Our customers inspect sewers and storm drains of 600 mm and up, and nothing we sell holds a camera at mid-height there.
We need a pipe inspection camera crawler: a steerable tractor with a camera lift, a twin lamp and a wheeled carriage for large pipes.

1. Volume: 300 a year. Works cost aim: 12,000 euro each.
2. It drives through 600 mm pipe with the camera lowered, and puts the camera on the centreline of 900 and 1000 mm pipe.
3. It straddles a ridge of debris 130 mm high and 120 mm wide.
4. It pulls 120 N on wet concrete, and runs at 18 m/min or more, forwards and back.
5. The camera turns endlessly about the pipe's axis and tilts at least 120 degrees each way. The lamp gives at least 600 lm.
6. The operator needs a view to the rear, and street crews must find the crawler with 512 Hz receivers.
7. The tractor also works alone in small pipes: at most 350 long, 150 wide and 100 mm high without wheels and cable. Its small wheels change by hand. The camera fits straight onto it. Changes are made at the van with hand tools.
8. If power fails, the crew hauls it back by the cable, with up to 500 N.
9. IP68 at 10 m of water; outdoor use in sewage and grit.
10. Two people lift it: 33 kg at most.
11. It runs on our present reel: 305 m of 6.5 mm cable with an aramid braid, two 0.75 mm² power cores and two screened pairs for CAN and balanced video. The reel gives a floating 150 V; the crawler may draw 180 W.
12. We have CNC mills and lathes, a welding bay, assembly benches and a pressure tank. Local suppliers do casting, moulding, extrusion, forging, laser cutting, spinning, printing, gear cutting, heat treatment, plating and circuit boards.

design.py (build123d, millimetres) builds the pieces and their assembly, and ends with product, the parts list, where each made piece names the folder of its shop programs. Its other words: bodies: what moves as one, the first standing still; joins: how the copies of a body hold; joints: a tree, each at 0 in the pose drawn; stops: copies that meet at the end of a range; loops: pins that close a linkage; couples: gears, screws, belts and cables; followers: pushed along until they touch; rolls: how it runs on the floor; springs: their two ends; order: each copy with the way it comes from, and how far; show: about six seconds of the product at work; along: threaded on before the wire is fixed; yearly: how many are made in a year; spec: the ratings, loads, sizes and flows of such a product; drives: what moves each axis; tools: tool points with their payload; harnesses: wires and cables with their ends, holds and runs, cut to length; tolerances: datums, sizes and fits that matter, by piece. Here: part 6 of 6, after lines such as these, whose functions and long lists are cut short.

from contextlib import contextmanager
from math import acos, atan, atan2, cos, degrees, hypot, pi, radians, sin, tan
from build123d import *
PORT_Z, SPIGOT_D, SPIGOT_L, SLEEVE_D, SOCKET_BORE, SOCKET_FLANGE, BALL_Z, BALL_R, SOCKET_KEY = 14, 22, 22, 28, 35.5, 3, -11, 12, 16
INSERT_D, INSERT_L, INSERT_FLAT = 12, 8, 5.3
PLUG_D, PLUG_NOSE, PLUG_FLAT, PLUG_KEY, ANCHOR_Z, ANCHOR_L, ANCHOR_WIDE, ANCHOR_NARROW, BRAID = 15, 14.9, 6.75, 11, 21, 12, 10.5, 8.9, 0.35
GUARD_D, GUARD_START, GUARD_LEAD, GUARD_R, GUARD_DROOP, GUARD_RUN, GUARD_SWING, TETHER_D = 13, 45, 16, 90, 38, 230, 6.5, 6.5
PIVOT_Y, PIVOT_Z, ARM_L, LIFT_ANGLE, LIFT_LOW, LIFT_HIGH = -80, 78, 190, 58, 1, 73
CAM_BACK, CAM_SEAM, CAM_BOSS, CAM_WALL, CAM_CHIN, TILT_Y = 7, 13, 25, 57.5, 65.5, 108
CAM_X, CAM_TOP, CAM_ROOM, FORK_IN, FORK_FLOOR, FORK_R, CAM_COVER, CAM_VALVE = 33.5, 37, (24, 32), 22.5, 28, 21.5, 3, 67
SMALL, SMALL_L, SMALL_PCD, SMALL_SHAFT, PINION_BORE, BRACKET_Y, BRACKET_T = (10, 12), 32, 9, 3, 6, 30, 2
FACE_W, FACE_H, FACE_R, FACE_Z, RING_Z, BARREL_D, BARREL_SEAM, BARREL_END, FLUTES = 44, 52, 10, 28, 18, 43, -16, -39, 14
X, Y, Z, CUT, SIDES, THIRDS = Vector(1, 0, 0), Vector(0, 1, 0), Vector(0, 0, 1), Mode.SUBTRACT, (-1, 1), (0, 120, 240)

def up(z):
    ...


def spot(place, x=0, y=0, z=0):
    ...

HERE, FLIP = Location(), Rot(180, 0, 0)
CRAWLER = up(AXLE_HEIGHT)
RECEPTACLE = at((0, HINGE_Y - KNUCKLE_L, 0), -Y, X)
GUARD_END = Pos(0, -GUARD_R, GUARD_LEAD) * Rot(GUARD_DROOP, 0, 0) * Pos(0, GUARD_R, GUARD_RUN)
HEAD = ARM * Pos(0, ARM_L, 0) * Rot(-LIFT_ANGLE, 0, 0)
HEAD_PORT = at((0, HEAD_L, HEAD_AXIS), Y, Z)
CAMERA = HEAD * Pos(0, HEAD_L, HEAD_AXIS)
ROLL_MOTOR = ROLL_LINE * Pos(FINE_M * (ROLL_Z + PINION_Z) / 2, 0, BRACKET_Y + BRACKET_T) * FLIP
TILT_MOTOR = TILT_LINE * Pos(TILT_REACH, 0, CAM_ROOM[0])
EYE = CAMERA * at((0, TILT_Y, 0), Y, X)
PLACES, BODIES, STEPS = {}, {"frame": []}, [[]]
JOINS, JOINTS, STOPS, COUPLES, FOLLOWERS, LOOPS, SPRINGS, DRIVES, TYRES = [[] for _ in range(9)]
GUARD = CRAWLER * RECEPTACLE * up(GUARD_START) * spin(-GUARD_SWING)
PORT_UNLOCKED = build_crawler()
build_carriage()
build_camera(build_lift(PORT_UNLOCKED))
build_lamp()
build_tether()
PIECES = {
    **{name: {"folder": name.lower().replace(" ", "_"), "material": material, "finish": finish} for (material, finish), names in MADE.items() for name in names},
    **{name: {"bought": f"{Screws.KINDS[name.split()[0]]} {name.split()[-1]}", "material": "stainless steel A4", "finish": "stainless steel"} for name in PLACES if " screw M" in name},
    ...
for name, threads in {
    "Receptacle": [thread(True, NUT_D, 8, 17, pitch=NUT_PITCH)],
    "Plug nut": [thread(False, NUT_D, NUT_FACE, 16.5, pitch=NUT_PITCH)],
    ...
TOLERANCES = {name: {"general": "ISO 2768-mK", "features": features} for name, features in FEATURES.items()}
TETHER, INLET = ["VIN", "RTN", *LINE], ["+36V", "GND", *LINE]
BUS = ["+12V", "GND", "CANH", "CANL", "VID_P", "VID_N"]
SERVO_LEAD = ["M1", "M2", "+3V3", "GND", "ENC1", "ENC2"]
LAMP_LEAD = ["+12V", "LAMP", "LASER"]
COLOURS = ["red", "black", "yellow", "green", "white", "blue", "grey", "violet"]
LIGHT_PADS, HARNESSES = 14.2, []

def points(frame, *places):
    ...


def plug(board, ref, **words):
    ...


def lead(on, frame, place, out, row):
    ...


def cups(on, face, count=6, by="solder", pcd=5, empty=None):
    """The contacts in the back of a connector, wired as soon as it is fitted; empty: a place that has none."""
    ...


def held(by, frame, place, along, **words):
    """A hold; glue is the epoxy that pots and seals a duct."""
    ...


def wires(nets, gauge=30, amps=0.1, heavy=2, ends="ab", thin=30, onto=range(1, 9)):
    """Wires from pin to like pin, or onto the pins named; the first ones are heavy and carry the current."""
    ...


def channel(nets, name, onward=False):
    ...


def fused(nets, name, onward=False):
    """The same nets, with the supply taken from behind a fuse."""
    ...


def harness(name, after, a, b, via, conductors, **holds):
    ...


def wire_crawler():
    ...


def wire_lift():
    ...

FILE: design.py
def wire_camera():
    node, port, on = "Node board-2", HEAD * HEAD_PORT, lambda *places: points(CAMERA, *places)
    harness("Slip ring tail", "Contact plug-3", cups("Contact plug-3", port * up(INSERT_L - SPIGOT_L)), cups("Slip ring-1", port * up(15) * FLIP, by="lead", pcd=3), [29], wires(BUS, 28, 0.8))
    harness("Slip ring lead", node, cups("Slip ring rotor-1", port * up(36.5), by="lead", pcd=3), plug(node, "J1", fitted_in_place=True),
            [50, *on((0, 45, 4), (0, 50, 14), (0, 50, 27), (0, 46, 31.7))], wires(BUS, 28, 0.8))
    harness("Tilt motor lead", node, plug(node, "J3", keyed="by label"), lead("Camera motor-1", CAMERA * TILT_MOTOR, (0, SMALL[1] / 2, -29), Y, X),
            [60, *on((-17, 45, 30), (-14, 52, 22), (-6, 52, 10), (2, 49, 6))], wires(channel(SERVO_LEAD, "A"), 30, 0.2))
    harness("Rotation motor lead", node, plug(node, "J4"), lead("Camera motor-2", CAMERA * ROLL_MOTOR, (0, SMALL[1] / 2 + 0.6, -26), Z, X),
            [94, *on((-6, 34, 30), (8, 36, 30), (12, 47, 28), (14, 48, 12), (16, 44, -3), (18.5, 47, -11))], wires(channel(SERVO_LEAD, "B"), 30, 0.2))
    hole = TILT_MOTOR.position
    HARNESSES.append({
        "name": "Camera head", "after": "Hollow tilt shaft-1",
        "ends": {"a": plug(node, "J2", fitted_in_place=True, keyed="by label"), "b": lead("Zoom camera module-1", EYE, (11, 0, -16), X, Y),
                 "c": plug(node, "J5", fitted_in_place=True), "d": plug("Light board-1", "J1", out=-Y, after="Light board-1")},
        "holds": {"fan": {"at": spot(CAMERA, 19, 50, 18), "along": -Z}, "fork": held("glue", CAMERA, (FORK_FLOOR + 2, 68, -5.5), Y, on="Camera fork-1")},
        "runs": [["a", 24, *on((18, 46, 29.5)), "fan"], ["c", 38, *on((15, 33, 30), (15, 47, 28)), "fan"], ["fan", 55, *on((19, 49, -2), (26, hole.Y + 1, hole.Z), (30.5, 57, -7)), "fork"],
                 *[["fork", 80, *on((31, 86, -6), (33.5, 100, -2), (27, TILT_Y, 0)), *points(EYE, (16, 0, e), (13, 0, 7 * e)), end] for e, end in zip(SIDES, "bd")]],
        "wires": wires(fused(BUS, "OUT"), 28, 0.2) + wires(fused(LAMP_LEAD, "LAMP", True), 28, 0.25, ends="cd")})


def wire_tether():
    shell, end = CRAWLER * RECEPTACLE, GUARD * GUARD_END
    bend = GUARD * Pos(0, -GUARD_R, GUARD_LEAD) * Rot(GUARD_DROOP / 2, 0, 0)
    tether = harness("Tether", "Guard ferrule-1", cups("Contact socket-3", shell * up(4 + INSERT_L)), {"by": "open", "at": (-15, -720, 4), "out": Y, "body": "connector"},
                     [14, "anchor", 94, spot(bend, y=GUARD_R), "guard", GUARD_RUN + 8, "ferrule", 262, (-15, -560, 22), (-14, -640, 6)], [],
                     anchor=held("Anchor cone-1", shell, (0, 0, ANCHOR_Z + ANCHOR_L / 2), Z, after="@tether plug"),
                     guard=held("Bend guard-1", end, (0, 0, -GUARD_RUN), Z), ferrule=held("Guard ferrule-1", end, (0, 0, 8), Z))
    tether["cables"] = [{"kind": "6x0.14 orange PUR robot cable: two power cores, two screened twisted pairs, aramid braid", "d": TETHER_D, "finish": "orange plastic", "from": "a", "to": "b",
                         "cores": [[net, str(k), str(k), colour + " 0.75 mm2" * (k < 3), 1.4 if k < 3 else 0.02] for k, (net, colour) in enumerate(zip(TETHER, COLOURS), 1)]}]


wire_crawler()
wire_lift()
wire_camera()
wire_tether()

product = {
    "name": "Pipe inspection camera crawler",
    "yearly": 300,
    "pieces": PIECES,
    "bodies": BODIES,
    "joins": JOINS,
    "joints": JOINTS,
    "stops": STOPS,
    "loops": LOOPS,
    "couples": COUPLES,
    "followers": FOLLOWERS,
    "springs": SPRINGS,
    "drives": DRIVES,
    "tools": [{"on": "Camera window-1", "at": spot(EYE, z=FACE_Z + 0.5), "payload_kg": 0}],
    "rolls": {"along": Y, "wheels": TYRES},
    "harnesses": HARNESSES,
    "tolerances": TOLERANCES,
    "order": STEPS[0],
    "show": [
        {"move": {"lift": LIFT_LOW - LIFT_ANGLE}, "seconds": 1},
        {"light": True, "seconds": 0.3},
        {"move": {"roll": 300}, "seconds": 1.5},
        {"move": {"lift": LIFT_HIGH - LIFT_ANGLE}, "seconds": 1.2},
        {"move": {"camera tilt": 90}, "seconds": 0.6},
        {"move": {"camera rotation": 360}, "seconds": 1.5},
        {"move": {"camera tilt": -60}, "seconds": 0.7},
        {"move": {"camera tilt": 0, "lift": 0, "roll": 0}, "seconds": 1.2},
    ],
    "spec": {"grams": 29400, "volts": 150, "watts": 180, "ip": 68, "use": "outdoor, wet"},
}
